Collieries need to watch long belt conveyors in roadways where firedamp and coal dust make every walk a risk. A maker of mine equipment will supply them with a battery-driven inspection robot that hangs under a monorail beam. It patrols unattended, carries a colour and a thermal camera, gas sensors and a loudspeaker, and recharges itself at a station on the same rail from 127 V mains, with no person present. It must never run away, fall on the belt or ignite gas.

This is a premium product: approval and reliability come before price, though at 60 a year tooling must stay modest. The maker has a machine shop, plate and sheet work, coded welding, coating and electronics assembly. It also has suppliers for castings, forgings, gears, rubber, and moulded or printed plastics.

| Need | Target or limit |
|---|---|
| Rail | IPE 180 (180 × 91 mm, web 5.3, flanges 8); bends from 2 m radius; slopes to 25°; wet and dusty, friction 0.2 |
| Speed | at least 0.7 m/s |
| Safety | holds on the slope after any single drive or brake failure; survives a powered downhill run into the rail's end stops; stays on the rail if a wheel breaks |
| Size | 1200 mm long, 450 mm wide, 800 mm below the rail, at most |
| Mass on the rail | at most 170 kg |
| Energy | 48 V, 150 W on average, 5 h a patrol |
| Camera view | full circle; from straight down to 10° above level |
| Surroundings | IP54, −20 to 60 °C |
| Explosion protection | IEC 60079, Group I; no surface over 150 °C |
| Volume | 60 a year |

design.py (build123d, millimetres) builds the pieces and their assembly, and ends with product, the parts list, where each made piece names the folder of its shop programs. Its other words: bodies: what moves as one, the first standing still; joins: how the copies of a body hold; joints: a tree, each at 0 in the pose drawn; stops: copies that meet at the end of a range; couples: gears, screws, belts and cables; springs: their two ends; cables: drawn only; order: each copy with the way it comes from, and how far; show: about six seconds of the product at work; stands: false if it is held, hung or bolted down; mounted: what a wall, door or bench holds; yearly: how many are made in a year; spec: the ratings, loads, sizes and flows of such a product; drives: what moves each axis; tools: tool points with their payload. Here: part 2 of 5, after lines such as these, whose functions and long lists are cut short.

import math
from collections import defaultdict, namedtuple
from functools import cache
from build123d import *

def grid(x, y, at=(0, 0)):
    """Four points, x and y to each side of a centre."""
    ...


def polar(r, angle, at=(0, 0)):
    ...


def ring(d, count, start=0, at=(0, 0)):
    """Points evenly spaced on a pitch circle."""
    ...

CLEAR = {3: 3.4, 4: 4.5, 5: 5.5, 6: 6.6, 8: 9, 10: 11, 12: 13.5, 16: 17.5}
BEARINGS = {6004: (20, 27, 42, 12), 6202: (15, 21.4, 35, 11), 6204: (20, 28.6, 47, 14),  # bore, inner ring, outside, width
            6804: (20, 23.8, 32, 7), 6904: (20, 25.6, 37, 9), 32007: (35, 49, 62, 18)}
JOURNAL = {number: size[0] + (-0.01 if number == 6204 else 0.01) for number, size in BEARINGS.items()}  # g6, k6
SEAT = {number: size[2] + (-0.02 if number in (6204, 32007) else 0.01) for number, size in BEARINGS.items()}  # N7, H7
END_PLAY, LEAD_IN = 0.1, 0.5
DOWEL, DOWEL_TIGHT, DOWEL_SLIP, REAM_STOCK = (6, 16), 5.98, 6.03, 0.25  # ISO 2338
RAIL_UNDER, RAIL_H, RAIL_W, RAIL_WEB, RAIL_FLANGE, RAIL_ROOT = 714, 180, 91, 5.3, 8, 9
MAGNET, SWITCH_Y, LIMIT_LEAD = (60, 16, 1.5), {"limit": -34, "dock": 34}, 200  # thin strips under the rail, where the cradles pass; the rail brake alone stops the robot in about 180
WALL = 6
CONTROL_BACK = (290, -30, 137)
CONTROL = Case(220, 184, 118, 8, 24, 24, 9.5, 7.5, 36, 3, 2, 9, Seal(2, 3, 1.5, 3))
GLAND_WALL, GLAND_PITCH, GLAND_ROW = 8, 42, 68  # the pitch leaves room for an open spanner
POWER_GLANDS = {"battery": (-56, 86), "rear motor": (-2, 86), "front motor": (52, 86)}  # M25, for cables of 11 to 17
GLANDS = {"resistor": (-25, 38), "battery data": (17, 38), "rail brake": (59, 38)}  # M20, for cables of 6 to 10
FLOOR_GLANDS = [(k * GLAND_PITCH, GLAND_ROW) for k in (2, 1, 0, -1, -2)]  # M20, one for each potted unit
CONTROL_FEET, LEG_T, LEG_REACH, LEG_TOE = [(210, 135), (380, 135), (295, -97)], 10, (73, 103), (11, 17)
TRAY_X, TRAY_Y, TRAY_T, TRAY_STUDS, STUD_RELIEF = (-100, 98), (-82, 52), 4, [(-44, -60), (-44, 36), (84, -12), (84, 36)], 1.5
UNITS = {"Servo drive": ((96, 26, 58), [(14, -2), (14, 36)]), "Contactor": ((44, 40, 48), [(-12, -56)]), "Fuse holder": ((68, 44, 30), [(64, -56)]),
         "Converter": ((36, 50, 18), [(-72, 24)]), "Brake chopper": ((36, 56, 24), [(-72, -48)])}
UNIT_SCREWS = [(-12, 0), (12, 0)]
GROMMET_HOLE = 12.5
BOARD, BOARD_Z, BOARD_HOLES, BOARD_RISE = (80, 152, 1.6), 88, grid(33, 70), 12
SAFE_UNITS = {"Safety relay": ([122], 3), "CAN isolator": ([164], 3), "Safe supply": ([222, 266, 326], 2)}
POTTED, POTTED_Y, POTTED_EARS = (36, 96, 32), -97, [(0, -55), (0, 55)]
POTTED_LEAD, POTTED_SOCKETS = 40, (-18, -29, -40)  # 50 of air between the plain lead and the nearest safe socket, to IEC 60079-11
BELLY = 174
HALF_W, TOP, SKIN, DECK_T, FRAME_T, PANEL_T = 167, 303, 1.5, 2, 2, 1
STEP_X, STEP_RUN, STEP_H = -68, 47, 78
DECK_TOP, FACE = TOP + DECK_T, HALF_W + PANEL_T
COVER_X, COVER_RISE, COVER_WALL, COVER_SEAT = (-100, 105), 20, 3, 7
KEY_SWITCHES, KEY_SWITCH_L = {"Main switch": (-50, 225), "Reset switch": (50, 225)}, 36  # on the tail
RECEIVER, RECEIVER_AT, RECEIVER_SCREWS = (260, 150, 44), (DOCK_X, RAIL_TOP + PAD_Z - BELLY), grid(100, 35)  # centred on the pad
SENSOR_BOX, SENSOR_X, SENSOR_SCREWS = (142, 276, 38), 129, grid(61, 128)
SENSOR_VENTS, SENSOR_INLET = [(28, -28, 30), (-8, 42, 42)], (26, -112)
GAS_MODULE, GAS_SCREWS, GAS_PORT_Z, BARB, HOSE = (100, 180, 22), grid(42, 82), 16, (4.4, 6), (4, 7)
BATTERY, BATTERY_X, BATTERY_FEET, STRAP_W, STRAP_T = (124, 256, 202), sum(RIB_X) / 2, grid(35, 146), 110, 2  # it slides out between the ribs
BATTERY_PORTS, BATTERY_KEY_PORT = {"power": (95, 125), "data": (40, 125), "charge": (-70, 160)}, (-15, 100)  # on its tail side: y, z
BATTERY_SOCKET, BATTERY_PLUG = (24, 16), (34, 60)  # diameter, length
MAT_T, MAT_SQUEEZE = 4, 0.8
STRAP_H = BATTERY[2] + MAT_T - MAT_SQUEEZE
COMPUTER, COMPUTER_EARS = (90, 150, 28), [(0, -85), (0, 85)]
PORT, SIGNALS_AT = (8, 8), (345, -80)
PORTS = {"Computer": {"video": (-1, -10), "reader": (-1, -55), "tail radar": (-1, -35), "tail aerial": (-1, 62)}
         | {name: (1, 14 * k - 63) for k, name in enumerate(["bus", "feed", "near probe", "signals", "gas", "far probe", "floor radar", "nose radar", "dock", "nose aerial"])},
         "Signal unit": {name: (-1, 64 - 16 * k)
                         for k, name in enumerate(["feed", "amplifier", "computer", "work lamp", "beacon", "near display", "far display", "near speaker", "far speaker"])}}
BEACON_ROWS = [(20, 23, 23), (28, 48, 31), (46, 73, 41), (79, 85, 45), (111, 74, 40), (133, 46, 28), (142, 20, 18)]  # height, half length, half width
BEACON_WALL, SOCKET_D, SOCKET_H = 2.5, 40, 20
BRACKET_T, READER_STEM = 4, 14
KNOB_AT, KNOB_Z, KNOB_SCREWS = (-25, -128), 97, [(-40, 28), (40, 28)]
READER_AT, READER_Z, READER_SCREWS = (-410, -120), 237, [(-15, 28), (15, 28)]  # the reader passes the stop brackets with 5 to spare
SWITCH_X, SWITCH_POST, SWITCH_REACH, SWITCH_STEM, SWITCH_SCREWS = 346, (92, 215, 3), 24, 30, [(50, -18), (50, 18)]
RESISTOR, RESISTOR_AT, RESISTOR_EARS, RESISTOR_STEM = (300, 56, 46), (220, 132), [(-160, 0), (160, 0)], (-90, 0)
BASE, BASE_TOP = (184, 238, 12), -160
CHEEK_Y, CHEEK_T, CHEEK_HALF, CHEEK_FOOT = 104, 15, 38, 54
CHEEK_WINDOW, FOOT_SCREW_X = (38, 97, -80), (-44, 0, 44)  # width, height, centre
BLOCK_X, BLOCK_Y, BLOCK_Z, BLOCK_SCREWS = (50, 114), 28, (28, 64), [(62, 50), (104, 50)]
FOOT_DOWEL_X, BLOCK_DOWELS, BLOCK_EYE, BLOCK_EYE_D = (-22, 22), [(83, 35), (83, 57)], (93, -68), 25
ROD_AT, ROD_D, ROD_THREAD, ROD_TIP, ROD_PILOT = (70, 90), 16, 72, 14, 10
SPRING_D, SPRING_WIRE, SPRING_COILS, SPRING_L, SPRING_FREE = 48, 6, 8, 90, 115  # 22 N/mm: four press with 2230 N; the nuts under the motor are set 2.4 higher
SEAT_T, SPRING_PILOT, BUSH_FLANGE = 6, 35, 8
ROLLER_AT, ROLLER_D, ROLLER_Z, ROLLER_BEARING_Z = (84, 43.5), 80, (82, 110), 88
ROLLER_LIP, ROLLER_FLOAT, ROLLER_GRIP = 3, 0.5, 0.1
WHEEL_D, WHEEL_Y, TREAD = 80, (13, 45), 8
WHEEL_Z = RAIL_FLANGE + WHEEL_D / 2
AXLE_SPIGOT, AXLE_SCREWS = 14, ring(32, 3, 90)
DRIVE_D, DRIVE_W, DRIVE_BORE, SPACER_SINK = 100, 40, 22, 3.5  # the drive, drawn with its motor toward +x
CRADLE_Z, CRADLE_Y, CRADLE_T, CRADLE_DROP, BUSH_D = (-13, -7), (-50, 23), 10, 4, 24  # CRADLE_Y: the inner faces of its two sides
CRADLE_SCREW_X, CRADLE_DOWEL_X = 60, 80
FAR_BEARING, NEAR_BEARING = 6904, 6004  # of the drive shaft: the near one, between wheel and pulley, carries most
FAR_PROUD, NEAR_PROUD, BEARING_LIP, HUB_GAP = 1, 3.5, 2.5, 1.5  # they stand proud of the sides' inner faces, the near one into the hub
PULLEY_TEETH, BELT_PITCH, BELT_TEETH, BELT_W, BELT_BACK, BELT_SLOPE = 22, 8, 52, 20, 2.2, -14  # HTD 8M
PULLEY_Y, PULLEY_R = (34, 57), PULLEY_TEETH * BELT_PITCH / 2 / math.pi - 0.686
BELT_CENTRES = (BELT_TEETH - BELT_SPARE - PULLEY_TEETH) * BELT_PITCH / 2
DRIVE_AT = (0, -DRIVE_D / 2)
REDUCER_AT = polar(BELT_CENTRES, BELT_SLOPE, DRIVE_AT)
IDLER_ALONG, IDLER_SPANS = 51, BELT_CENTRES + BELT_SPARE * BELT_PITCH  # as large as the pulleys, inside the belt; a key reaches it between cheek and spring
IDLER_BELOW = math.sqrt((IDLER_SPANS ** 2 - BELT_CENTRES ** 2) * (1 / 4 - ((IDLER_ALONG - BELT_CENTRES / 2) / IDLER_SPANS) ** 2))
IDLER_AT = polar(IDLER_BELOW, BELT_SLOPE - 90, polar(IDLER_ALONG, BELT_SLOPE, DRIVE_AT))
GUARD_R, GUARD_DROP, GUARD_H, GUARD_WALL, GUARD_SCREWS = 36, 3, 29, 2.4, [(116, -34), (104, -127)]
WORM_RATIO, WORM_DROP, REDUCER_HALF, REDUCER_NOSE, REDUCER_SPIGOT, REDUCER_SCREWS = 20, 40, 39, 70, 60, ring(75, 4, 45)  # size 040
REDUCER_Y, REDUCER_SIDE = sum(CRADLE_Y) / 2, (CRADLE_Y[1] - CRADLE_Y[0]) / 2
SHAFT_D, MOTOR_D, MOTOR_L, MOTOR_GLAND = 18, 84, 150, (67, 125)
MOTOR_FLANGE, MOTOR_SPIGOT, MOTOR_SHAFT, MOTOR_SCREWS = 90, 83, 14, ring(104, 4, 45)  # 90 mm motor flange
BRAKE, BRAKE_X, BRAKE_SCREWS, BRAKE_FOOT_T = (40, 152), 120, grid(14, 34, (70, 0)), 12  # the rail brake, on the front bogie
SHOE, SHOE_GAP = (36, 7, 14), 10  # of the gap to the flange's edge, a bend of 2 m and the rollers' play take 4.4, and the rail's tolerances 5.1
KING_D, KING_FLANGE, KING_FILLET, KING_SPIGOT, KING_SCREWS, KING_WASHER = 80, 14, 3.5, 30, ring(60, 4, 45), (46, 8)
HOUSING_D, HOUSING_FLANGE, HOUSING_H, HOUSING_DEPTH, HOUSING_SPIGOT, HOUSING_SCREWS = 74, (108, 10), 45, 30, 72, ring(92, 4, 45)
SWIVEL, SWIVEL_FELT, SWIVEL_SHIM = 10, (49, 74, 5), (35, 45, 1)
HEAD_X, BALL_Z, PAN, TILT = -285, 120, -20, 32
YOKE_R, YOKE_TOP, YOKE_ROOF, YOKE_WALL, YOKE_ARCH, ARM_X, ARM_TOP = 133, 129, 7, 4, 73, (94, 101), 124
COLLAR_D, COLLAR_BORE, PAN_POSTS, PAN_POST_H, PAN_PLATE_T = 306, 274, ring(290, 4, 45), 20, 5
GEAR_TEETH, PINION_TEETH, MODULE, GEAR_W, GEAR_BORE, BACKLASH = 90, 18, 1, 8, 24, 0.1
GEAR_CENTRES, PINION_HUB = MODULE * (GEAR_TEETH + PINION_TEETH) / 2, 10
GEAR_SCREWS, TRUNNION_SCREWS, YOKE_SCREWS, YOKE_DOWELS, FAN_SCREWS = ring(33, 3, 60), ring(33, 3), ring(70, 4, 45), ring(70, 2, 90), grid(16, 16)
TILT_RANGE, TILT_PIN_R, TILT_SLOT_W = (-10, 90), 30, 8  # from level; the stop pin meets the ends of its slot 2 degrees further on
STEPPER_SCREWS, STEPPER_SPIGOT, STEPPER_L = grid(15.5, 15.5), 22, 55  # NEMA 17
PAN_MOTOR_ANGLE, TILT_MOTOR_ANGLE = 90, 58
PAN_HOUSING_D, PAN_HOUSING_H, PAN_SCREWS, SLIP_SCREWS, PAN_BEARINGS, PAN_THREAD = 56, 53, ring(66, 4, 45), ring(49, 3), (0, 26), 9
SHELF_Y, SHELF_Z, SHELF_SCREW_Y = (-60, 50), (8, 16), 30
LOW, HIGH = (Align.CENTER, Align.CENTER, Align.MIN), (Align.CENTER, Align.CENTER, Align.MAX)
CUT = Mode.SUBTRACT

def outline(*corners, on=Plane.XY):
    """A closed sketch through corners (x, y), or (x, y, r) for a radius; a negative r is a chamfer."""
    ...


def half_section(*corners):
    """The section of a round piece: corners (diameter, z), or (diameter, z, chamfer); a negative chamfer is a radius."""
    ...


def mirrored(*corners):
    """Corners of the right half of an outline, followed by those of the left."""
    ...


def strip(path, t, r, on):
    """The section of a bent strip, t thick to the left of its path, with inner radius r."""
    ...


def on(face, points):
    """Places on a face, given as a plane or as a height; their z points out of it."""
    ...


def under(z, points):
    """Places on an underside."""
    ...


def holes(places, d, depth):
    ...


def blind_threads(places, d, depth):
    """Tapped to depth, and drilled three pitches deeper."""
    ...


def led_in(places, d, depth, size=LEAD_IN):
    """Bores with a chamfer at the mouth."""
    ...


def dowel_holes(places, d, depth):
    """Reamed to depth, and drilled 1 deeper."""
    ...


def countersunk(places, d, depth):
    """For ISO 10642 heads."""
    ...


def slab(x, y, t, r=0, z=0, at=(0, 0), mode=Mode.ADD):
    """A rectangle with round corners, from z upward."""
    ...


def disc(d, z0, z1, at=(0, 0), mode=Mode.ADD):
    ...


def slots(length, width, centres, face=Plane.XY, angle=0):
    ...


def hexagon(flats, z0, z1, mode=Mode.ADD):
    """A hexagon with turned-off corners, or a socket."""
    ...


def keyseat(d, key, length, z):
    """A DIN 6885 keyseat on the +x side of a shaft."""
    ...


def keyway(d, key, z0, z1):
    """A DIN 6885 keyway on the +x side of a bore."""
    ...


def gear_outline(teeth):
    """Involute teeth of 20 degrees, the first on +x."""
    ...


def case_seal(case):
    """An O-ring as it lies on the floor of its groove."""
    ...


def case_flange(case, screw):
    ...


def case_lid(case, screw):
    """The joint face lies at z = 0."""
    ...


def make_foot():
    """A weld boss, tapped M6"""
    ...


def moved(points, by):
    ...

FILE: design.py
@cache
def make_radar(length, width, height):
    with BuildPart() as part:
        extrude(slots(length, width, [(0, 0)]), height)
        fillet(part.faces().sort_by(Axis.Z)[-1].edges(), 2)
        extrude(slots(length + 8, width + 8, [(0, 0)]), 2)
        holes(under(0, [(0, 0)]), 17, 2)  # its lead leaves from a recess, over the hull's grommet
    return part.part


@cache
def make_key_switch():
    """For a 22.5 hole to IEC 60947-5-1"""
    with BuildPart() as part:
        revolve(half_section((0, -KEY_SWITCH_L), (22, -KEY_SWITCH_L, 1), (22, 0), (30, 0), (30, 9, 1), (20, 9), (20, 14, 1), (0, 14)), Axis.Z)
        slab(2, 9, 6, z=8, mode=CUT)
    return part.part


@cache
def make_brake_resistor():
    """Its fins lie along the rail, and its lead leaves through a stem in its sole"""
    length, width, height = RESISTOR
    with BuildPart() as part:
        slab(length, width, 20, r=2)
        for k in range(6):
            slab(length - 4, 1, height, at=(0, (k - 2.5) * 10))
        slab(2 * RESISTOR_EARS[1][0] + 16, 24, 3, r=4)
        holes(on(3, RESISTOR_EARS), CLEAR[6], 3)
        disc(12, -10, 0, RESISTOR_STEM)
    return part.part


@cache
def make_receiver():
    with BuildPart() as part:
        slab(*RECEIVER, r=16)
        chamfer(part.faces().sort_by(Axis.Z)[-1].edges(), 4)
        holes(under(0, RECEIVER_SCREWS), 6, 14)
        disc(18, -14, 0)
    return part.part


@cache
def make_sensor_box():
    """Open at the top, which lies on the belly; its slots let out water and the air that the sealed gas module has sampled."""
    length, width, depth = SENSOR_BOX
    floor = COVER_WALL - depth
    with BuildPart() as part:
        slab(length, width, depth, r=10, z=-depth)
        chamfer(part.faces().sort_by(Axis.Z)[0].edges(), 2)
        slab(length - 2 * COVER_WALL, width - 2 * COVER_WALL, -floor, r=7, z=floor, mode=CUT)
        for at in SENSOR_SCREWS:
            disc(16, floor, 0, at)
        for at in GAS_SCREWS:
            disc(8, floor, floor + 8, at)
        holes(on(0, SENSOR_SCREWS), CLEAR[4], depth)
        holes(under(-depth, SENSOR_SCREWS), 8, 3)
        holes(on(floor + 8, GAS_SCREWS), 2.3, 8)
        for x, y, long in SENSOR_VENTS:
            extrude(slots(long, 8, [(x, y)], Plane.XY.offset(floor)), -COVER_WALL, mode=CUT)
        holes(on(floor, [SENSOR_INLET]), 12.5, COVER_WALL)
    return part.part


@cache
def make_gas_module():
    with BuildPart() as part:
        slab(*GAS_MODULE[:2], 2, r=4)
        slab(GAS_MODULE[0] - 28, *GAS_MODULE[1:], r=6)
        holes(on(2, GAS_SCREWS), CLEAR[3], 2)
        port = on(Plane.XZ.offset(GAS_MODULE[1] / 2 + BARB[1]), [(SENSOR_INLET[0], GAS_PORT_Z)])
        with Locations(*port):
            Cylinder(BARB[0] / 2, BARB[1], align=HIGH)
        holes(port, 2.5, 2 * BARB[1])
    return part.part


def stem_fitting(*corners, stem=10):
    """A bought fitting that stands on z = 0, on an M12 x 1.5 stem."""
    with BuildPart() as part:
        revolve(half_section((0, -stem), (12, -stem, 0.6), (12, 0), *corners), Axis.Z)
    return part.part


@cache
def make_probe():
    return stem_fitting((36, 0), (36, 5, 1.5), (26, 5), (26, 18, 4), (16, 18), (16, 15), (0, 15))


@cache
def make_work_lamp():
    return stem_fitting((70, 0), (70, 4), (56, 8), (0, 9))


@cache
def make_gas_inlet():
    """The web between its two bores is the sinter."""
    with BuildPart() as part:
        add(stem_fitting((20, 0), (20, 6, 1), (16, 6), (16, 24, 2), (8, 24), (8, 4), (0, 4)))
        disc(BARB[0], -10 - BARB[1], -10)
        disc(2.5, -10 - BARB[1], 1, mode=CUT)
    return part.part


@cache
def make_gas_hose():
    """From the inlet's barb up and over to the module's"""
    rise, reach = COVER_WALL + GAS_PORT_Z - 2, -SENSOR_INLET[1] - GAS_MODULE[1] / 2
    with BuildPart() as part:
        with BuildLine(Plane.YZ) as way:
            FilletPolyline((0, 0), (0, rise), (reach, rise), radius=rise - BARB[1])
        with BuildSketch():
            Circle(HOSE[1] / 2)
            Circle(HOSE[0] / 2, mode=CUT)
        sweep(path=way.wire())
    return part.part


@cache
def make_aerial():
    return stem_fitting((22, 0), (22, 20, 3), (14, 20), (11, 110, 3), (0, 110))


def battery_sockets(ports):
    return [Pos(-BATTERY[0] / 2, y, z) * Rot(0, -90, 0) for y, z in ports]


@cache
def make_battery():
    """A flameproof case of 4 mm steel, its lid screws shrouded and its sockets sunk in its side."""
    length, width, height = BATTERY
    with BuildPart() as part:
        slab(length, width, height - 11, r=6)
        slab(length - 2, width - 2, height, r=5)
        slab(length, width, 10, r=6, z=height - 10)
        screws = on(height, [p for y in (23, 69, 115) for p in grid(length / 2 - 11, y)])
        holes(screws, 13, 6)
        with Locations(*screws):
            Cylinder(5, 6, align=HIGH)
        for ports, (d, depth) in ((BATTERY_PORTS.values(), BATTERY_SOCKET), ([BATTERY_KEY_PORT], PORT)):
            holes(battery_sockets(ports), d + 12, depth)
            with Locations(*battery_sockets(ports)):
                Cylinder(d / 2, depth, align=HIGH)
    return part.part


@cache
def make_battery_plug():
    """The pack's side lies at z = 0"""
    (bore, depth), (d, length) = BATTERY_SOCKET, BATTERY_PLUG
    with BuildPart() as part:
        revolve(half_section((0, 0), (bore, 0), (bore, -depth, LEAD_IN), (d, -depth, 1), (d, 22, 2), (26, 22), (26, length - depth, 2), (0, length - depth)), Axis.Z)
    return part.part


@cache
def make_battery_tray():
    """Its lips keep the pack from sliding along the robot"""
    half, lip = BATTERY[0] / 2 + 2 * STRAP_T + 0.5, 32
    with BuildPart() as part:
        extrude(strip([(-half, lip), (-half, 0), (half, 0), (half, lip)], STRAP_T, STRAP_T, Plane.XZ), BATTERY[1] / 2, both=True)
        slab(STRAP_W, 2 * BATTERY_FEET[-1][1] + 24, STRAP_T, r=4)
        extrude(slots(96, 76, [(0, -58), (0, 58)], angle=90), STRAP_T, mode=CUT)
        holes(on(STRAP_T, BATTERY_FEET), CLEAR[6], STRAP_T)
    return part.part


@cache
def make_battery_mat():
    """The straps squeeze it through the pack"""
    with BuildPart() as part:
        slab(BATTERY[0] - 10, BATTERY[1] - 10, MAT_T, r=6)
    return part.part


@cache
def make_grommet(bore, sheet):
    with BuildPart() as part:
        revolve(half_section((bore, -2), (15, -2, 1), (15, 0), (GROMMET_HOLE, 0), (GROMMET_HOLE, sheet), (15, sheet), (15, sheet + 2, 1), (bore, sheet + 2)), Axis.Z)
    return part.part


def make_battery_post():
    return make_foot()


def battery_keeper(end):
    """A Z that stands on two posts and reaches over the pack as far as end."""
    half, brim, top = BATTERY[1] / 2 + 2 * STRAP_T + 0.5, BATTERY_FEET[-1][1] + 12, STRAP_H + STRAP_T
    with BuildPart() as part:
        extrude(strip([(brim, STRAP_T), (half, STRAP_T), (half, top), (end, top)], STRAP_T, STRAP_T, Plane.YZ), STRAP_W / 2, both=True)
        holes(on(STRAP_T, BATTERY_FEET[1::2]), CLEAR[6], STRAP_T)
    return part.part


@cache
def make_battery_strap():
    """With the far panel and this strap off, and its plugs drawn, the pack slides out"""
    return battery_keeper(COMPUTER_EARS[1][1] + 15)


@cache
def make_computer_shelf():
    """Holds the pack down from the near side, and carries the computer"""
    with BuildPart() as part:
        add(battery_keeper(COMPUTER_EARS[0][1] - 10))
        holes(on(STRAP_H + STRAP_T, COMPUTER_EARS), 4, STRAP_T)
    return part.part


@cache
def make_electronics(name):
    """A sealed case with two ears, and a keyed M8 socket for each lead."""
    with BuildPart() as part:
        slab(*COMPUTER, r=5)
        slab(30, 2 * COMPUTER_EARS[1][1] + 16, 3, r=4)
        holes(on(3, COMPUTER_EARS), CLEAR[4], 3)
        with Locations(*[Pos(side * COMPUTER[0] / 2, y, COMPUTER[2] / 2) * Rot(0, side * 90, 0) for side, y in PORTS[name].values()]):
            Cylinder(PORT[0] / 2, PORT[1], align=LOW)
    return part.part


@cache
def make_control_floor():
    with BuildPart() as part:
        slab(CONTROL.length, CONTROL.width, CONTROL.floor)
        holes(on(CONTROL.floor, FLOOR_GLANDS), 20, CONTROL.floor)  # M20 x 1.5, five threads engaged
    return part.part


@cache
def make_control_leg():
    """Welded under the box; its toe reaches out under the flange, and is tapped M6 for a screw through the belly."""
    (near, far), (toe, low), height = LEG_REACH, LEG_TOE, CONTROL_BACK[2] - CONTROL.width / 2 - SKIN
    with BuildPart() as part:
        extrude(outline((-toe, 0), (far - 30, 0, 10), (far, low, 10), (far, height), (near, height), (near - 30, low, 10), (-toe, low, 3)), LEG_T)
        holes(on(Plane.XZ, [(0, LEG_T / 2)]), 6, low)
    return part.part


@cache
def make_control_side():
    with BuildPart() as part:
        slab(CONTROL.length, CONTROL.height, WALL, at=(0, CONTROL.height / 2))
    return part.part


@cache
def make_control_end():
    with BuildPart() as part:
        slab(CONTROL.width - 2 * WALL, CONTROL.height, WALL, at=(0, CONTROL.height / 2))
    return part.part


@cache
def make_gland_wall():
    with BuildPart() as part:
        slab(CONTROL.width - 2 * WALL, CONTROL.height, GLAND_WALL, at=(0, CONTROL.height / 2))
        holes(on(GLAND_WALL, moved(GLANDS.values(), (0, -CONTROL.floor))), 20, GLAND_WALL)  # M20 x 1.5 and M25 x 1.5, five threads engaged
        holes(on(GLAND_WALL, moved(POWER_GLANDS.values(), (0, -CONTROL.floor))), 25, GLAND_WALL)
    return part.part


@cache
def make_control_flange():
    return case_flange(CONTROL, 8)


@cache
def make_control_seal():
    return case_seal(CONTROL)


@cache
def make_control_lid():
    return case_lid(CONTROL, 8)


TRAY_SCREWS = [p for _, places in UNITS.values() for at in places for p in moved(UNIT_SCREWS, at)]
TRAY_TOP = CONTROL.floor + TRAY_T
TRAY_LEG = Plane(origin=(TRAY_X[0] + TRAY_T, 0, BOARD_Z), x_dir=(0, 0, -1), z_dir=(1, 0, 0))


@cache
def make_control_tray():
    """Lies on the box's floor in heat paste; its leg carries the board beside the units, so that nothing covers a fuse or terminal."""
    (low, high), top, knee, reach = TRAY_Y, BOARD_Z + BOARD[0] / 2 + 2, BOARD_Z - BOARD[0] / 2 - 2, BOARD[1] / 2 + 3
    with BuildPart() as part:
        extrude(strip([(TRAY_X[0], top), (TRAY_X[0], CONTROL.floor), (TRAY_X[1], CONTROL.floor)], TRAY_T, 6, Plane.XZ), -low, both=True)
        extrude(outline((low, 0), (high, 0), (high, knee, 4), (reach, knee, 4), (reach, top, 4), (low, top, 4), on=Plane.YZ), CONTROL.length, both=True, mode=Mode.INTERSECT)
        led_in(under(CONTROL.floor, TRAY_STUDS), CLEAR[5], TRAY_T, STUD_RELIEF)
        countersunk(under(CONTROL.floor, TRAY_SCREWS), 4, TRAY_T)
        holes(on(TRAY_LEG, BOARD_HOLES), CLEAR[3], TRAY_T)
    return part.part


@cache
def make_potted(name):
    """A potted unit with two ears: its plain lead is moulded in at one end, and its keyed M8 sockets stand at the other."""
    with BuildPart() as part:
        slab(*POTTED, r=3)
        slab(20, 2 * POTTED_EARS[1][1] + 13, 3, r=4)
        led_in(under(0, POTTED_EARS), CLEAR[5], 3, STUD_RELIEF)
        for y in (POTTED_LEAD, *POTTED_SOCKETS[:SAFE_UNITS[name][1]]):
            disc(PORT[0], POTTED[2], POTTED[2] + PORT[1], (0, y))
    return part.part


@cache
def make_unit(name):
    """An electrical unit that is screwed to the tray from below; its terminals face the lid."""
    with BuildPart() as part:
        slab(*UNITS[name][0], r=3)
        holes(under(0, UNIT_SCREWS), 4, 9)
    return part.part


@cache
def make_control_board():
    with BuildPart() as part:
        slab(*BOARD, r=3)
        holes(on(BOARD[2], BOARD_HOLES), 3.2, BOARD[2])
    return part.part


@cache
def make_beacon_socket():
    """Tapped M8 for a screw from inside the body"""
    with BuildPart() as part:
        revolve(half_section((8, 0), (SOCKET_D + 6, 0, 0.5), (SOCKET_D + 6, 4, 0.5), (SOCKET_D, 4), (SOCKET_D, SOCKET_H, 1), (8, SOCKET_H)), Axis.Z)
    return part.part


@cache
def make_beacon_lens():

    def globe(wall):
        sections = []
        for k, (z, a, b) in enumerate(BEACON_ROWS):
            lift = {0: 0, 1: wall * 0.7, len(BEACON_ROWS) - 2: -wall * 0.7, len(BEACON_ROWS) - 1: -wall * 1.4}.get(k, 0)
            with BuildSketch(Plane.XY.offset(z + lift)) as section:
                Ellipse(a - wall + 0.2 * (a == b), b - wall)
            sections.append(section.sketch)
        return sections

    top = BEACON_ROWS[-1][0]
    with BuildPart() as part:
        loft(globe(0))
        disc(SOCKET_D + 8, 4, SOCKET_H + 2)
        loft(globe(BEACON_WALL), mode=CUT)
        disc(SOCKET_D + 0.3, 0, SOCKET_H + 1, mode=CUT)
        holes(on(top, [(0, 0)]), 16.3, 10)
    return part.part


@cache
def make_flasher():
    with BuildPart() as part:
        revolve(half_section((0, 0), (30, 0), (30, 8), (26, 8), (26, 94, 4), (0, 94)), Axis.Z)
    return part.part


@cache
def make_elbow_gland():
    with BuildPart() as part:
        revolve(half_section((0, -8), (16, -8), (16, 0), (30, 0), (30, 6), (26, 6), (26, 32, 7), (0, 32)), Axis.Z)
        with Locations(Plane.ZY), Locations((18, 0)):
            Cylinder(9, 34, align=LOW)
    return part.part


def deck_bracket(face, screws, eye, d):
    """An angle with its foot on the deck; face is the right half of its upright."""
    height, foot = face[-1][1], screws[0][1] + 12
    with BuildPart() as part:
        extrude(strip([(0, height), (0, 0), (foot, 0)], BRACKET_T, 6, Plane.YZ), face[0][0], both=True)
        extrude(outline(*mirrored(*face), on=Plane.XZ), -foot, mode=Mode.INTERSECT)
        holes(on(BRACKET_T, screws), CLEAR[6], BRACKET_T)
        holes(on(Plane.XZ, [(0, eye)]), d, BRACKET_T)
    return part.part


@cache
def make_knob_bracket():
    return deck_bracket([(55, 0), (55, KNOB_Z - 12, 6), (26, KNOB_Z - 12), (26, KNOB_Z + 26, 22)], KNOB_SCREWS, KNOB_Z, 22.5)


@cache
def make_reader_post():
    with BuildPart() as part:
        add(deck_bracket([(30, 0), (30, READER_Z + 32, 28)], READER_SCREWS, READER_Z, 12.5))
        extrude(slots(150, 28, [(0, 115)], Plane.XZ, 90), -BRACKET_T, mode=CUT)
    return part.part


@cache
def make_switch_post():
    """A Z that holds the limit and dock switches under the rail"""
    width, height, t = SWITCH_POST
    with BuildPart() as part:
        extrude(strip([(SWITCH_SCREWS[0][0] + 14, t), (SWITCH_REACH + t, t), (SWITCH_REACH + t, height), (-14, height)], t, t, Plane.XZ), width / 2, both=True)
        extrude(slots(height - 50, width - 40, [(0, height / 2)], Plane.YZ.offset(SWITCH_REACH), 90), t, mode=CUT)
        holes(on(t, SWITCH_SCREWS), CLEAR[6], t)
        holes(on(height, [(0, y) for y in SWITCH_Y.values()]), 12.5, t)
    return part.part


@cache
def make_rail_switch():
    return stem_fitting((20, 0), (20, 10, 1), (0, 10), stem=SWITCH_STEM)


@cache
def make_stop_button():
    with BuildPart() as part:
        revolve(half_section((0, -36), (22, -36, 1), (22, 0), (70, 0), (70, 5, 2), (36, 5), (36, 10), (0, 10)), Axis.Z)
        hexagon(46, 10, 28)
    return part.part


@cache
def make_tag_reader():
    return stem_fitting((58, 0), (58, 28, 6), (0, 28), stem=READER_STEM)


# ---------------------------------------------------------------- Bogies

CHEEK_SCREWS = [(x, side * (CHEEK_Y + CHEEK_T / 2)) for x in FOOT_SCREW_X for side in (-1, 1)]
CHEEK_DOWELS = grid(FOOT_DOWEL_X[1], CHEEK_Y + CHEEK_T / 2)
CRADLE_EDGES = (CRADLE_Y[0] - CRADLE_T / 2, CRADLE_Y[1] + CRADLE_T / 2)
CRADLE_SCREWS = [(x, y) for x in (-CRADLE_SCREW_X, CRADLE_SCREW_X) for y in CRADLE_EDGES]
CRADLE_DOWELS = [(CRADLE_DOWEL_X, y) for y in CRADLE_EDGES]
DRIVE_SHOULDERS = (CRADLE_Y[0] + FAR_PROUD, CRADLE_Y[1] - NEAR_PROUD)
ROD_FOOT = BASE[2] - 0.5
ROD_L = BLOCK_Z[0] + 11 - BASE_TOP + ROD_FOOT
KEYS = {"Wheel key": (6, 32), "Pulley key": (6, 20), "Reducer key": (6, 50)}  # DIN 6885 A: width, length


@cache
def make_bogie_base():
    t = BASE[2]
    with BuildPart() as part:
        slab(*BASE, r=30, z=-t)
        for side in (-1, 1):
            slab(92, 52, t, r=14, z=-t, at=(0, side * 70), mode=CUT)
            slab(30, 42, t, r=10, z=-t, at=(side * 65, 0), mode=CUT)
        led_in(under(-t, [(0, 0)]), KING_SPIGOT, t)
        holes(on(0, KING_SCREWS + CHEEK_SCREWS + BRAKE_SCREWS), CLEAR[8], t)
        holes(on(0, grid(*ROD_AT)), ROD_PILOT, t)
        holes(on(0, CHEEK_DOWELS), DOWEL_TIGHT, t)
    return part.part


@cache
def make_cheek():
    """A T with a window: its middle carries a support wheel, its ears the guide blocks; its milled foot stands on two dowels."""
    low, high = BLOCK_Z
    with BuildPart() as part:
        extrude(outline(*mirrored((CHEEK_FOOT, BASE_TOP), (CHEEK_FOOT, BASE_TOP + 26, 4), (CHEEK_HALF, BASE_TOP + 42, 8), (CHEEK_HALF, low, 8), (BLOCK_X[1], low, 6),
                                  (BLOCK_X[1], high, 6), (38, high, 2), (31, high - 12, 4), (24, WHEEL_Z + 24, 14))), CHEEK_T)
        slab(*CHEEK_WINDOW[:2], CHEEK_T, r=8, at=(0, CHEEK_WINDOW[2]), mode=CUT)
        led_in(under(0, [(0, WHEEL_Z)]), AXLE_SPIGOT, CHEEK_T)
        dowel_holes(under(0, mirrored(*BLOCK_DOWELS)), DOWEL_SLIP, 8)
        holes(on(CHEEK_T, moved(AXLE_SCREWS, (0, WHEEL_Z))), CLEAR[6], CHEEK_T)
        holes(on(CHEEK_T, mirrored(*BLOCK_SCREWS)), CLEAR[8], CHEEK_T)
        blind_threads(on(Plane.XZ.offset(-BASE_TOP), [(x, CHEEK_T / 2) for x in FOOT_SCREW_X]), 8, 18)
        dowel_holes(on(Plane.XZ.offset(-BASE_TOP), [(x, CHEEK_T / 2) for x in FOOT_DOWEL_X]), DOWEL_SLIP, 8)
    return part.part


@cache
def make_guide_block(left=False):
    """Takes the top of a spring rod, carries a guide roller, and overhangs the rail's flange as a drop catch."""
    (inner, outer), (low, high), waist, knee = BLOCK_X, BLOCK_Z, ROLLER_AT[0] - 12, 12 - ROD_AT[1]
    with BuildPart() as part:
        extrude(outline((inner, -CHEEK_Y, 4), (outer, -CHEEK_Y, 4), (outer, -BLOCK_Y, 4), (waist, -BLOCK_Y, 4), (waist, knee, 10), (inner, knee, 4), on=Plane.XY.offset(low)), high - low)
        holes(on(high, [BLOCK_EYE]), BLOCK_EYE_D, high - low)
        led_in(under(low, [(ROD_AT[0], -ROD_AT[1])]), ROD_TIP, 12)
        blind_threads(on(high, [(ROLLER_AT[0], -ROLLER_AT[1])]), 10, 22)
        blind_threads(on(Plane.XZ.offset(CHEEK_Y), BLOCK_SCREWS), 8, 18)
        dowel_holes(on(Plane.XZ.offset(CHEEK_Y), BLOCK_DOWELS), DOWEL_TIGHT, 10)
        if left:
            mirror(about=Plane.YZ, mode=Mode.REPLACE)
    return part.part


def make_right_block():
    return make_guide_block()


def make_left_block():
    return make_guide_block(left=True)


@cache
def make_guide_roller():
    """Its lip lies on the bearing, under a washer that keeps it from climbing off."""
    height, seat, bore = ROLLER_Z[1] - ROLLER_Z[0], ROLLER_BEARING_Z + BEARINGS[6202][3] - ROLLER_Z[0], BEARINGS[6202][2] - ROLLER_GRIP
    with BuildPart() as part:
        revolve(half_section((bore, 0, 0.8), (ROLLER_D, 0, 1.5), (ROLLER_D, height, 1.5), (33, height, 0.5), (33, seat + ROLLER_LIP), (26, seat + ROLLER_LIP),
                             (26, seat), (bore, seat)), Axis.Z)
    return part.part


@cache
def make_roller_post():
    shoulder = ROLLER_BEARING_Z - BLOCK_Z[1]
    top = shoulder + BEARINGS[6202][3] + ROLLER_LIP + ROLLER_FLOAT
    with BuildPart() as part:
        revolve(half_section((10.2, 0), (20, 0, 0.5), (20, shoulder), (JOURNAL[6202], shoulder), (JOURNAL[6202], top, 0.4), (10.2, top)), Axis.Z)
    return part.part


@cache
def make_spring_rod():
    """Its pilot stands in the base, where a screw draws its shoulder down; M16 for the adjusting nut, and a cross hole to hold it by."""
    pilot, tip = ROD_PILOT - 0.04, ROD_TIP - 0.2
    with BuildPart() as part:
        revolve(half_section((0, 0), (pilot, 0, LEAD_IN), (pilot, ROD_FOOT), (ROD_D, ROD_FOOT, 1.2), (ROD_D, ROD_L - 12, 0.5), (tip, ROD_L - 12), (tip, ROD_L, 1), (0, ROD_L)), Axis.Z)
        blind_threads(under(0, [(0, 0)]), 6, 17)
        holes(on(Plane.YZ.offset(ROD_D / 2), [(0, ROD_L - 24)]), 4.5, ROD_D)
    return part.part


@cache
def make_drive_spring():
    """Drawn as the room that its coils take"""
    with BuildPart() as part:
        disc(SPRING_D, 0, SPRING_L)
        disc(SPRING_D - 2 * SPRING_WIRE, 0, SPRING_L, mode=CUT)
    return part.part


@cache
def make_spring_seat():
    with BuildPart() as part:
        revolve(half_section((16.5, 0), (SPRING_D, 0, 2), (SPRING_D, SEAT_T), (SPRING_PILOT, SEAT_T), (SPRING_PILOT, SEAT_T + 5, 1), (16.5, SEAT_T + 5)), Axis.Z)
    return part.part


@cache
def make_cradle_bush():
    """Slides on the rod; the spring bears on its flange and keeps it in the plate"""
    t = CRADLE_Z[1] - CRADLE_Z[0]
    with BuildPart() as part:
        revolve(half_section((16.35, -46, 0.5), (SPRING_PILOT, -46, 2), (SPRING_PILOT, -BUSH_FLANGE), (SPRING_D, -BUSH_FLANGE), (SPRING_D, 0),
                             (BUSH_D + 0.08, 0), (BUSH_D + 0.08, t, 0.8), (16.35, t, 0.5)), Axis.Z)
    return part.part


@cache
def make_cradle_top():
    """An H whose four ends lie on the springs; it roofs the belt, and meets the rail before a bare drive hub can."""
    x, y = ROD_AT
    t, r, waist = CRADLE_Z[1] - CRADLE_Z[0], SPRING_D / 2 + 1, PULLEY_Y[1] + 7
    with BuildPart() as part:
        extrude(outline(*mirrored((x - r, waist, 6), (x - r, y + r, r - 1), (x + r, y + r, r - 1), (x + r, -y - r, r - 1), (x - r, -y - r, r - 1), (x - r, -waist, 6))), t)
        slab(78, DRIVE_W + 6, t, r=3, mode=CUT)
        led_in(under(0, grid(x, y)), BUSH_D, t)
        countersunk(on(t, CRADLE_SCREWS), 6, t)
        holes(on(t, CRADLE_DOWELS), DOWEL_SLIP, t)
    return part.part

@cache
def make_cradle_side(belt=False):
    """Its inner face lies at z = 0; it shields the reducer, and its heel is the cradle's lower stop"""
    t, top, heel = CRADLE_T, CRADLE_Z[0], BASE_TOP + CRADLE_DROP
    bearing, proud = (NEAR_BEARING, NEAR_PROUD) if belt else (FAR_BEARING, FAR_PROUD)

    def on_edge(*places):
        return [Pos(x, top, t / 2) * Rot(-90, 0, 0) for x in places]

    belly = [(58, -112, 12), (30, -108, 14)] if belt else [(54, -98, 12)]
    with BuildPart() as part:
        extrude(outline((-70, top), (92, top), (158, top - 22, 20), (158, -124, 20), (90, heel, 4), (72, heel, 4), *belly, (-16, -78, 20), (-70, -36, 6)), t)
        led_in(under(0, [DRIVE_AT]), SEAT[bearing], BEARINGS[bearing][3] - proud + 2 * END_PLAY)
        led_in(under(0, [REDUCER_AT]), REDUCER_SPIGOT, 3)
        holes(on(t, [DRIVE_AT]), BEARINGS[bearing][2] - 2 * BEARING_LIP, t)
        holes(on(t, [REDUCER_AT]), 48, t)
        sill = -66 if belt else -80
        extrude(outline((30, -38, 8), (66, -38, 8), (66, sill, 8), (30, sill, 8)), t, mode=CUT)
        countersunk(on(t, moved(REDUCER_SCREWS, REDUCER_AT)), 6, t)
        blind_threads(on_edge(-CRADLE_SCREW_X, CRADLE_SCREW_X), 6, 13)
        dowel_holes(on_edge(CRADLE_DOWEL_X), DOWEL_TIGHT, 11)
        if belt:
            holes(on(t, [IDLER_AT]), 10, t)
            holes(on(t, GUARD_SCREWS), 4, t)
            mirror(about=Plane.XY, mode=Mode.REPLACE)
    return part.part


def make_near_cradle_side():
    return make_cradle_side(belt=True)


def make_far_cradle_side():
    return make_cradle_side()


@cache
def make_support_axle():
    """Along z from the middle of the rail outward"""
    tip, shoulder, collar = WHEEL_Y[0] + 0.5, WHEEL_Y[1], CHEEK_Y - 16
    end = CHEEK_Y + CHEEK_T - 1
    with BuildPart() as part:
        revolve(half_section((0, tip), (JOURNAL[6204], tip, 0.8), (JOURNAL[6204], shoulder), (24, shoulder), (24, collar), (44, collar, 1), (44, CHEEK_Y, 0.5),
                             (AXLE_SPIGOT - 0.04, CHEEK_Y), (AXLE_SPIGOT - 0.04, end, 0.8), (0, end)), Axis.Z)
        blind_threads(under(tip, [(0, 0)]), 8, 17)
        holes(on(CHEEK_Y, AXLE_SCREWS), 6, CHEEK_Y - collar)
    return part.part


@cache
def make_support_hub():
    """Its rib is shut in between the two bearings"""
    width, seat, d, bore = WHEEL_Y[1] - WHEEL_Y[0], BEARINGS[6204][3], WHEEL_D - 2 * TREAD, SEAT[6204]
    with BuildPart() as part:
        revolve(half_section((bore, 0, 0.8), (d, 0), (d, width), (bore, width, 0.8), (bore, width - seat), (41, width - seat), (41, seat), (bore, seat)), Axis.Z)
    return part.part


def tyre(d, width):
    with BuildPart() as part:
        revolve(half_section((d - 2 * TREAD, 0), (d, 0), (d, width), (d - 2 * TREAD, width)), Axis.Z)
    return part.part


@cache
def make_support_tyre():
    return tyre(WHEEL_D, WHEEL_Y[1] - WHEEL_Y[0])


@cache
def make_drive_tyre():
    return tyre(DRIVE_D, DRIVE_W)


@cache
def make_drive_hub():
    d, recess, floor = DRIVE_D - 2 * TREAD, BEARINGS[NEAR_BEARING][2] + 2 * HUB_GAP, DRIVE_W - SPACER_SINK
    with BuildPart() as part:
        revolve(half_section((DRIVE_BORE, 0, LEAD_IN), (d, 0), (d, DRIVE_W), (recess, DRIVE_W, LEAD_IN), (recess, floor), (DRIVE_BORE, floor)), Axis.Z)
        keyway(DRIVE_BORE, KEYS["Wheel key"][0], 0, DRIVE_W)
    return part.part


def sleeve(bore, d, length):
    with BuildPart() as part:
        revolve(half_section((bore + 0.2, 0, 0.3), (d, 0), (d, length), (bore + 0.2, length, 0.3)), Axis.Z)
    return part.part


@cache
def make_hub_spacer():
    """The inner ring of the bearing beside the pulley is pressed home on it, and so keeps the drive wheel on its shoulder"""
    return sleeve(DRIVE_BORE, 25.5, DRIVE_SHOULDERS[1] - DRIVE_W / 2 + SPACER_SINK)


@cache
def make_drive_shaft():
    """Along z, from its outer bearing to the pulley"""
    (first, second), end, journal, hub, seat = DRIVE_SHOULDERS, PULLEY_Y[1] - 0.3, JOURNAL[FAR_BEARING], DRIVE_BORE + 0.03, SHAFT_D - 0.02
    start, step = first - BEARINGS[FAR_BEARING][3], second - LEAD_IN
    with BuildPart() as part:
        revolve(half_section((0, start), (journal, start, 0.8), (journal, first), (25.5, first), (25.5, -DRIVE_W / 2), (hub, -DRIVE_W / 2), (hub, step, 0.3), (journal, step),
                             (journal, PULLEY_Y[0], 0.3), (seat, PULLEY_Y[0]), (seat, end, 0.5), (0, end)), Axis.Z)
        keyseat(DRIVE_BORE, *KEYS["Wheel key"], 0)
        keyseat(SHAFT_D, *KEYS["Pulley key"], sum(PULLEY_Y) / 2)
        blind_threads(on(end, [(0, 0)]), 5, 13)
    return part.part


@cache
def make_reducer_shaft():
    """Goes through the reducer's hollow output"""
    start, collar, end, seat = REDUCER_Y - REDUCER_HALF + 0.3, REDUCER_Y + REDUCER_HALF, PULLEY_Y[1] - 0.3, SHAFT_D - 0.02
    with BuildPart() as part:
        revolve(half_section((0, start), (seat, start, 0.5), (seat, collar), (24, collar), (24, PULLEY_Y[0]), (seat, PULLEY_Y[0]), (seat, end, 0.5), (0, end)), Axis.Z)
        keyseat(SHAFT_D, *KEYS["Reducer key"], REDUCER_Y)
        keyseat(SHAFT_D, *KEYS["Pulley key"], sum(PULLEY_Y) / 2)
        blind_threads(on(end, [(0, 0)]) + under(start, [(0, 0)]), 5, 13)
    return part.part


@cache
def make_key(name):
    width, length = KEYS[name]
    with BuildPart() as part:
        extrude(slots(length, width, [(0, 0)], Plane.YZ, 90), width)
    return part.part


@cache
def make_pulley():
    width, flange = PULLEY_Y[1] - PULLEY_Y[0], 1.2
    with BuildPart() as part:
        disc(2 * PULLEY_R, 0, width)
        holes(on(width, ring(2 * PULLEY_R - 1.6, PULLEY_TEETH)), 5.2, width)
        disc(60, 0, flange)
        disc(60, width - flange, width)
        disc(SHAFT_D, 0, width, mode=CUT)
        keyway(SHAFT_D, KEYS["Pulley key"][0], 0, width)
    return part.part


@cache
def make_belt():
    """The idler draws its lower run outward, so that it is never bent backward; drawn without its teeth"""
    second, idler = (BELT_CENTRES, 0), (IDLER_ALONG, -IDLER_BELOW)
    fall, rise = (math.degrees(math.atan2(IDLER_BELOW, x)) for x in (IDLER_ALONG, BELT_CENTRES - IDLER_ALONG))
    with BuildPart() as part:
        for r, mode in ((PULLEY_R + BELT_BACK, Mode.ADD), (PULLEY_R, CUT)):
            arcs = [[polar(r, a) for a in (90, 180, 270 - fall)], [polar(r, a, idler) for a in (270 - fall, 270, 270 + rise)], [polar(r, a, second) for a in (rise - 90, 0, 90)]]
            with BuildSketch():
                with BuildLine():
                    for arc, following in zip(arcs, arcs[1:] + arcs[:1]):
                        ThreePointArc(*arc)
                        Line(arc[2], following[0])
                make_face()
            extrude(amount=BELT_W / 2, both=True, mode=mode)
    return part.part


@cache
def make_idler():
    """A toothed wheel on sealed bearings, drawn as one with its eccentric hub and screw"""
    with BuildPart() as part:
        revolve(half_section((0, -CRADLE_T), (10, -CRADLE_T, 0.6), (10, 0), (26, 0), (26, 2), (2 * PULLEY_R, 2), (2 * PULLEY_R, 23), (0, 23)), Axis.Z)
        holes(on(23, ring(2 * PULLEY_R - 1.6, PULLEY_TEETH)), 5.2, 21)
        hexagon(6, 18, 23, CUT)
    return part.part


@cache
def make_belt_guard():
    """A hood over both pulleys, both runs and the idler, which slides off along the belt; drawn as seen from outside"""
    along = Plane(Pos(-DRIVE_AT[0], DRIVE_AT[1]) * Rot(0, 0, -BELT_SLOPE))
    ears, height = [(-x, z) for x, z in GUARD_SCREWS], GUARD_H + GUARD_WALL

    def round_belt(r):
        with BuildSketch(along) as sketch:
            add(outline((-BELT_CENTRES, -GUARD_DROP), (-IDLER_ALONG, -IDLER_BELOW), (BELT_CENTRES, -IDLER_BELOW), (BELT_CENTRES, -GUARD_DROP)))
            offset(amount=r)
        return sketch.sketch

    with BuildPart() as part:
        extrude(round_belt(GUARD_R + GUARD_WALL), height)
        with BuildSketch():
            SlotCenterPoint((Vector(ears[0]) + Vector(ears[1])) / 2, ears[0], 14)
        extrude(amount=GUARD_WALL)
        extrude(round_belt(GUARD_R), GUARD_H, mode=CUT)
        extrude(outline((32, CRADLE_Z[0] - 1), (32, -200), (-200, -200), (-200, CRADLE_Z[0] - 1)), height, mode=Mode.INTERSECT)
        slab(40, 8, GUARD_H, at=(16, CRADLE_Z[0] - 3), mode=CUT)  # the upper wall ends square, under the cradle's top
        holes(on(GUARD_WALL, ears), CLEAR[4], GUARD_WALL)
    return part.part


WORM_AXIS = Plane(origin=(REDUCER_NOSE, -WORM_DROP, 0), x_dir=(0, 1, 0), z_dir=(1, 0, 0))


@cache
def make_reducer_case():
    """The output runs along z, and the motor flange faces +x."""
    side = REDUCER_SIDE
    with BuildPart() as part:
        slab(100, 121, 2 * side, r=10, z=-side, at=(0, -10.5))
        disc(REDUCER_SPIGOT - 0.04, -side - 2, side + 2)
        with Locations(WORM_AXIS):
            Cylinder(28, 25, align=HIGH)
            Box(MOTOR_FLANGE, MOTOR_FLANGE, 8, align=HIGH)
        disc(30.1, -REDUCER_HALF, REDUCER_HALF, mode=CUT)
        disc(64, -10, 10, mode=CUT)
        holes(on(WORM_AXIS, [(0, 0)]), MOTOR_SPIGOT, 3.5)
        holes(on(WORM_AXIS, [(0, 0)]), 19.5, 6)
        holes(on(WORM_AXIS.offset(-5.9), [(0, 0)]), 22.1, 104.1)
        holes(on(WORM_AXIS, MOTOR_SCREWS), 6, 8)
        holes(on(side, REDUCER_SCREWS) + under(-side, REDUCER_SCREWS), 6, 12)
    return part.part


@cache
def make_worm_wheel():
    with BuildPart() as part:
        disc(30, -REDUCER_HALF, REDUCER_HALF)
        disc(61, -9.9, 9.9)
        disc(SHAFT_D, -REDUCER_HALF, REDUCER_HALF, mode=CUT)
        keyway(SHAFT_D, KEYS["Reducer key"][0], -REDUCER_HALF, REDUCER_HALF)
    return part.part


@cache
def make_worm():
    with BuildPart() as part:
        revolve(half_section((0, -109.9), (22, -109.9), (22, -95), (18, -95), (18, -45), (22, -45), (22, -6), (MOTOR_SHAFT, -6), (MOTOR_SHAFT, -31), (0, -31)), Axis.Z)
        keyway(MOTOR_SHAFT, 5, -31, -6)
    return part.part


@cache
def make_travel_motor():
    """A flameproof steel case round motor, brake and encoder, with its gland and the brake's release lever; its flange lies at z = 0, and its shaft points to -z."""
    reach, height = MOTOR_GLAND
    with BuildPart() as part:
        slab(MOTOR_FLANGE, MOTOR_FLANGE, 8, r=5)
        revolve(half_section((0, 8), (MOTOR_D - 2, 8), (MOTOR_D - 2, height - 20), (MOTOR_D, height - 20), (MOTOR_D, MOTOR_L, 4), (0, MOTOR_L)), Axis.Z)
        disc(MOTOR_SPIGOT - 0.04, -3, 0)
        with Locations(Plane.ZX):
            with Locations((height, 0)):
                Cylinder(12, reach, align=LOW)
            with Locations((height - 35, 0)):
                Cylinder(8, MOTOR_D / 2 + 12, align=LOW)
        extrude(slots(60, 12, [(height - 59, 0)], Plane.ZX.offset(MOTOR_D / 2 + 8)), 4)
        disc(MOTOR_SHAFT + 0.1, -3, 12, mode=CUT)
        disc(31, 11.9, 72.1, mode=CUT)
        holes(on(8, MOTOR_SCREWS), CLEAR[6], 8)
    return part.part


@cache
def make_travel_rotor():
    with BuildPart() as part:
        disc(MOTOR_SHAFT, -30, 12)
        disc(30, 12, 72)
        extrude(slots(20, 5, [(0, -18)], Plane.YZ.offset(4), 90), 5)
    return part.part


@cache
def make_rail_brake():
    """A foot, the case of spring and release, and two floating jaws that reach up beside the rail's flange, under the buffers; drawn released"""
    (length, width), jaw, top = BRAKE, RAIL_W / 2 + SHOE_GAP + SHOE[1], (RAIL_FLANGE + SHOE[2]) / 2
    with BuildPart() as part:
        extrude(outline(*mirrored((35, BASE_TOP), (35, -60), (width / 2, -30), (width / 2, top, 3), (jaw, top), (jaw, -10, 3)), on=Plane.YZ.offset(BRAKE_X)), length / 2, both=True)
        slab(74, 88, BRAKE_FOOT_T, r=6, z=BASE_TOP, at=(BRAKE_X - 37, 0))
        holes(under(BASE_TOP, BRAKE_SCREWS), 8, BRAKE_FOOT_T)
    return part.part


@cache
def make_brake_shoe():
    with BuildPart() as part:
        slab(*SHOE, r=-2, z=(RAIL_FLANGE - SHOE[2]) / 2)
    return part.part


SWIVEL_BEARINGS = (-HOUSING_DEPTH, HOUSING_H - BEARINGS[32007][3])  # from the deck
SWIVEL_RIB = (SWIVEL_BEARINGS[0] + BEARINGS[32007][3], SWIVEL_BEARINGS[1])
SWIVEL_SLEEVE = (SWIVEL_RIB[1] - SWIVEL_RIB[0] - SWIVEL_SHIM[2]) / 2
KING_RING_T = RAIL_UNDER + BASE_TOP - BASE[2] - KING_FLANGE - BELLY - DECK_TOP - HOUSING_H


@cache
def make_king_pin():
    """From the underside of the base downward; its journal runs into the flange in one wide fillet"""
    journal, tip = JOURNAL[32007], 0.5 - KING_FLANGE - KING_RING_T - HOUSING_H - HOUSING_DEPTH
    with BuildPart() as part:
        revolve(half_section((0, tip), (journal, tip, 0.8), (journal, -KING_FLANGE, -KING_FILLET), (KING_D, -KING_FLANGE, 1), (KING_D, 0, 0.5),
                             (KING_SPIGOT - 0.04, 0), (KING_SPIGOT - 0.04, 6, 0.8), (0, 6)), Axis.Z)
        holes(on(0, KING_SCREWS), 8, KING_FLANGE)
        blind_threads(under(tip, [(0, 0)]), 12, 25)
    return part.part


@cache
def make_king_ring():
    """The upper cone's shoulder, which lies round the king pin's fillet"""
    return sleeve(BEARINGS[32007][0] + 2 * KING_FILLET, BEARINGS[32007][1], KING_RING_T)


@cache
def make_king_washer():
    """With its screw it clamps cones, sleeves, shims and ring to the king pin's flange"""
    with BuildPart() as part:
        disc(KING_WASHER[0], 0, KING_WASHER[1])
        holes(on(KING_WASHER[1], [(0, 0)]), CLEAR[12], KING_WASHER[1])
    return part.part


@cache
def make_swivel_sleeve():
    """Two lie between the cones; the shims between them, 1 to 1.8 as the bearings measure, leave 0 to 0.1 of end play"""
    return sleeve(BEARINGS[32007][0], 41, SWIVEL_SLEEVE)


@cache
def make_swivel_housing():
    """Stands on the deck and reaches through its seat; its rib lies between two tapered roller bearings, back to back"""
    (low, high), seat, (flange, t) = SWIVEL_RIB, SEAT[32007], HOUSING_FLANGE
    with BuildPart() as part:
        revolve(half_section((seat, -HOUSING_DEPTH, 0.6), (HOUSING_SPIGOT, -HOUSING_DEPTH, 1), (HOUSING_SPIGOT, 0), (flange, 0, 1), (flange, t, 1), (HOUSING_D, t), (HOUSING_D, HOUSING_H, 1),
                             (seat, HOUSING_H, 0.6), (seat, high), (57, high), (57, low), (seat, low)), Axis.Z)
        holes(on(t, HOUSING_SCREWS), 8, t)
    return part.part


# ---------------------------------------------------------------- Camera head

PAN_MOTOR_AT, TILT_MOTOR_AT = polar(GEAR_CENTRES, PAN_MOTOR_ANGLE), polar(GEAR_CENTRES, TILT_MOTOR_ANGLE)
SHELF_SCREWS = [(side * SHELF_SCREW_Y, sum(SHELF_Z) / 2) for side in (-1, 1)]
ARM_SEAT = ARM_X[1] + 3
PAN_PLATE_Z = BELLY + STEP_H + SKIN + PAN_POST_H - BALL_Z
TILT_SLOT = [polar(TILT_PIN_R, 270 - angle) for angle in (TILT_RANGE[1], sum(TILT_RANGE) / 2, TILT_RANGE[0])]


@cache
def make_collar():
    with BuildPart() as part:
        disc(COLLAR_D, 0, SKIN)
        disc(COLLAR_BORE, 0, SKIN, mode=CUT)
        holes(on(SKIN, PAN_POSTS), CLEAR[5], SKIN)
    return part.part


@cache
def make_pan_plate():
    """A cross that stands on four spacers over the belly's step"""
    with BuildPart() as part:
        for angle in (45, 135):
            extrude(slots(math.dist(PAN_POSTS[0], PAN_POSTS[2]) + 32, 32, [(0, 0)], angle=angle), PAN_PLATE_T)
        slab(120, 160, PAN_PLATE_T, r=10)
        holes(on(PAN_PLATE_T, [(0, 0)]), PAN_HOUSING_D + 0.2, PAN_PLATE_T)
        holes(on(PAN_PLATE_T, [PAN_MOTOR_AT]), STEPPER_SPIGOT + 0.2, PAN_PLATE_T)
        holes(on(PAN_PLATE_T, moved(STEPPER_SCREWS, PAN_MOTOR_AT)), CLEAR[3], PAN_PLATE_T)
        holes(on(PAN_PLATE_T, PAN_SCREWS), CLEAR[4], PAN_PLATE_T)
        holes(on(PAN_PLATE_T, PAN_POSTS), CLEAR[5], PAN_PLATE_T)
    return part.part


@cache
def make_pan_housing():
    low, high, seat = PAN_BEARINGS[0] + BEARINGS[6004][3] + END_PLAY, PAN_BEARINGS[1], SEAT[6004]
    with BuildPart() as part:
        revolve(half_section((seat, 0, 0.6), (76, 0, 0.5), (76, 5), (PAN_HOUSING_D, 5), (PAN_HOUSING_D, PAN_HOUSING_H, 0.6), (seat, PAN_HOUSING_H, 0.6),
                             (seat, high), (36, high), (36, low), (seat, low)), Axis.Z)
        holes(on(5, PAN_SCREWS), 4, 5)
        blind_threads(on(PAN_HOUSING_H, SLIP_SCREWS), 3, 7)
    return part.part


@cache
def make_pan_spindle():
    """Stands on the yoke, on two dowels; its top is threaded M20 x 1 for a KM4 nut."""
    seat, shoulder = GEAR_BORE - 0.05, PAN_PLATE_Z - 5 - YOKE_TOP
    top = shoulder + 46
    with BuildPart() as part:
        revolve(half_section((12, 0, 0.5), (84, 0, 0.5), (84, 8, 0.5), (seat, 8), (seat, shoulder, 0.4), (JOURNAL[6004], shoulder), (JOURNAL[6004], top, 0.6), (12, top, 0.5)), Axis.Z)
        holes(on(8, GEAR_SCREWS), 4, 8)
        holes(on(8, YOKE_SCREWS), 5, 8)
        holes(on(8, YOKE_DOWELS), DOWEL_TIGHT, 8)
    return part.part


@cache
def make_pan_sleeve():
    """Takes the nut's force from one inner ring to the other"""
    return sleeve(BEARINGS[6004][0], 26, PAN_BEARINGS[1] - PAN_BEARINGS[0] - BEARINGS[6004][3])


@cache
def make_gear():
    with BuildPart() as part:
        extrude(gear_outline(GEAR_TEETH), GEAR_W)
        disc(GEAR_BORE, 0, GEAR_W, mode=CUT)
        holes(on(GEAR_W, GEAR_SCREWS), CLEAR[4], GEAR_W)
        with BuildSketch():  # for the tilt axis's stop pin
            with BuildLine(mode=Mode.PRIVATE) as arc:
                ThreePointArc(*TILT_SLOT)
            SlotArc(arc.edge(), TILT_SLOT_W)
        extrude(amount=GEAR_W, mode=CUT)
    return part.part


@cache
def make_pinion():
    with BuildPart() as part:
        extrude(gear_outline(PINION_TEETH), GEAR_W)
        disc(14, GEAR_W, GEAR_W + PINION_HUB)
        disc(5, 0, GEAR_W + PINION_HUB, mode=CUT)
        holes(on(Plane.YZ.offset(7), [(0, GEAR_W + PINION_HUB / 2)]), 3, 7)
    return part.part


@cache
def make_stepper():
    """Its face lies at z = 0, and its shaft points to -z."""
    with BuildPart() as part:
        slab(42, 42, STEPPER_L, r=-4)
        disc(STEPPER_SPIGOT - 0.04, -2, 0)
        disc(5.1, -2, 8, mode=CUT)
        disc(26.4, 7.9, 34.1, mode=CUT)
        holes(under(0, STEPPER_SCREWS), 3, 6)
    return part.part


@cache
def make_stepper_rotor():
    with BuildPart() as part:
        disc(4.99, -20, 8)
        disc(26, 8, 34)
        slab(2, 6, 16, z=-20, at=(3, 0), mode=CUT)
    return part.part


@cache
def make_slip_ring():
    with BuildPart() as part:
        revolve(half_section((12, 0), (PAN_HOUSING_D, 0), (PAN_HOUSING_D, 3), (22, 3), (22, 31, 1), (0, 31), (0, 24.1), (12, 24.1)), Axis.Z)
        holes(on(3, SLIP_SCREWS), CLEAR[3], 3)
    return part.part


@cache
def make_slip_rotor():
    with BuildPart() as part:
        disc(11.9, 0, 24)
        disc(7.8, -17, 0)
    return part.part


def yoke_skin(r, top):
    """A cylinder on a half ball."""
    with BuildPart() as part:
        with BuildSketch(Plane.XZ):
            with BuildLine():
                Polyline((0, -r), (0, top), (r, top), (r, 0))
                RadiusArc((r, 0), (0, -r), r)
            make_face()
        revolve(axis=Axis.Z)
    return part.part.rotate(Axis.Z, 90)


def arm_seam(gap):
    """What an arm's cover takes, seen from the front."""
    top = ARM_TOP - 0.3 + gap
    return outline((ARM_X[1], -YOKE_R), (ARM_X[1], 88, 70), (74 - gap, top), (YOKE_R + 5, top), (YOKE_R + 5, -YOKE_R), on=Plane.XZ)


def ball_skin(r, flat):
    with BuildPart() as part:
        Sphere(r, rotation=(0, 90, 0))
        Box(2 * flat, 3 * r, 3 * r, mode=Mode.INTERSECT)
    return part.part
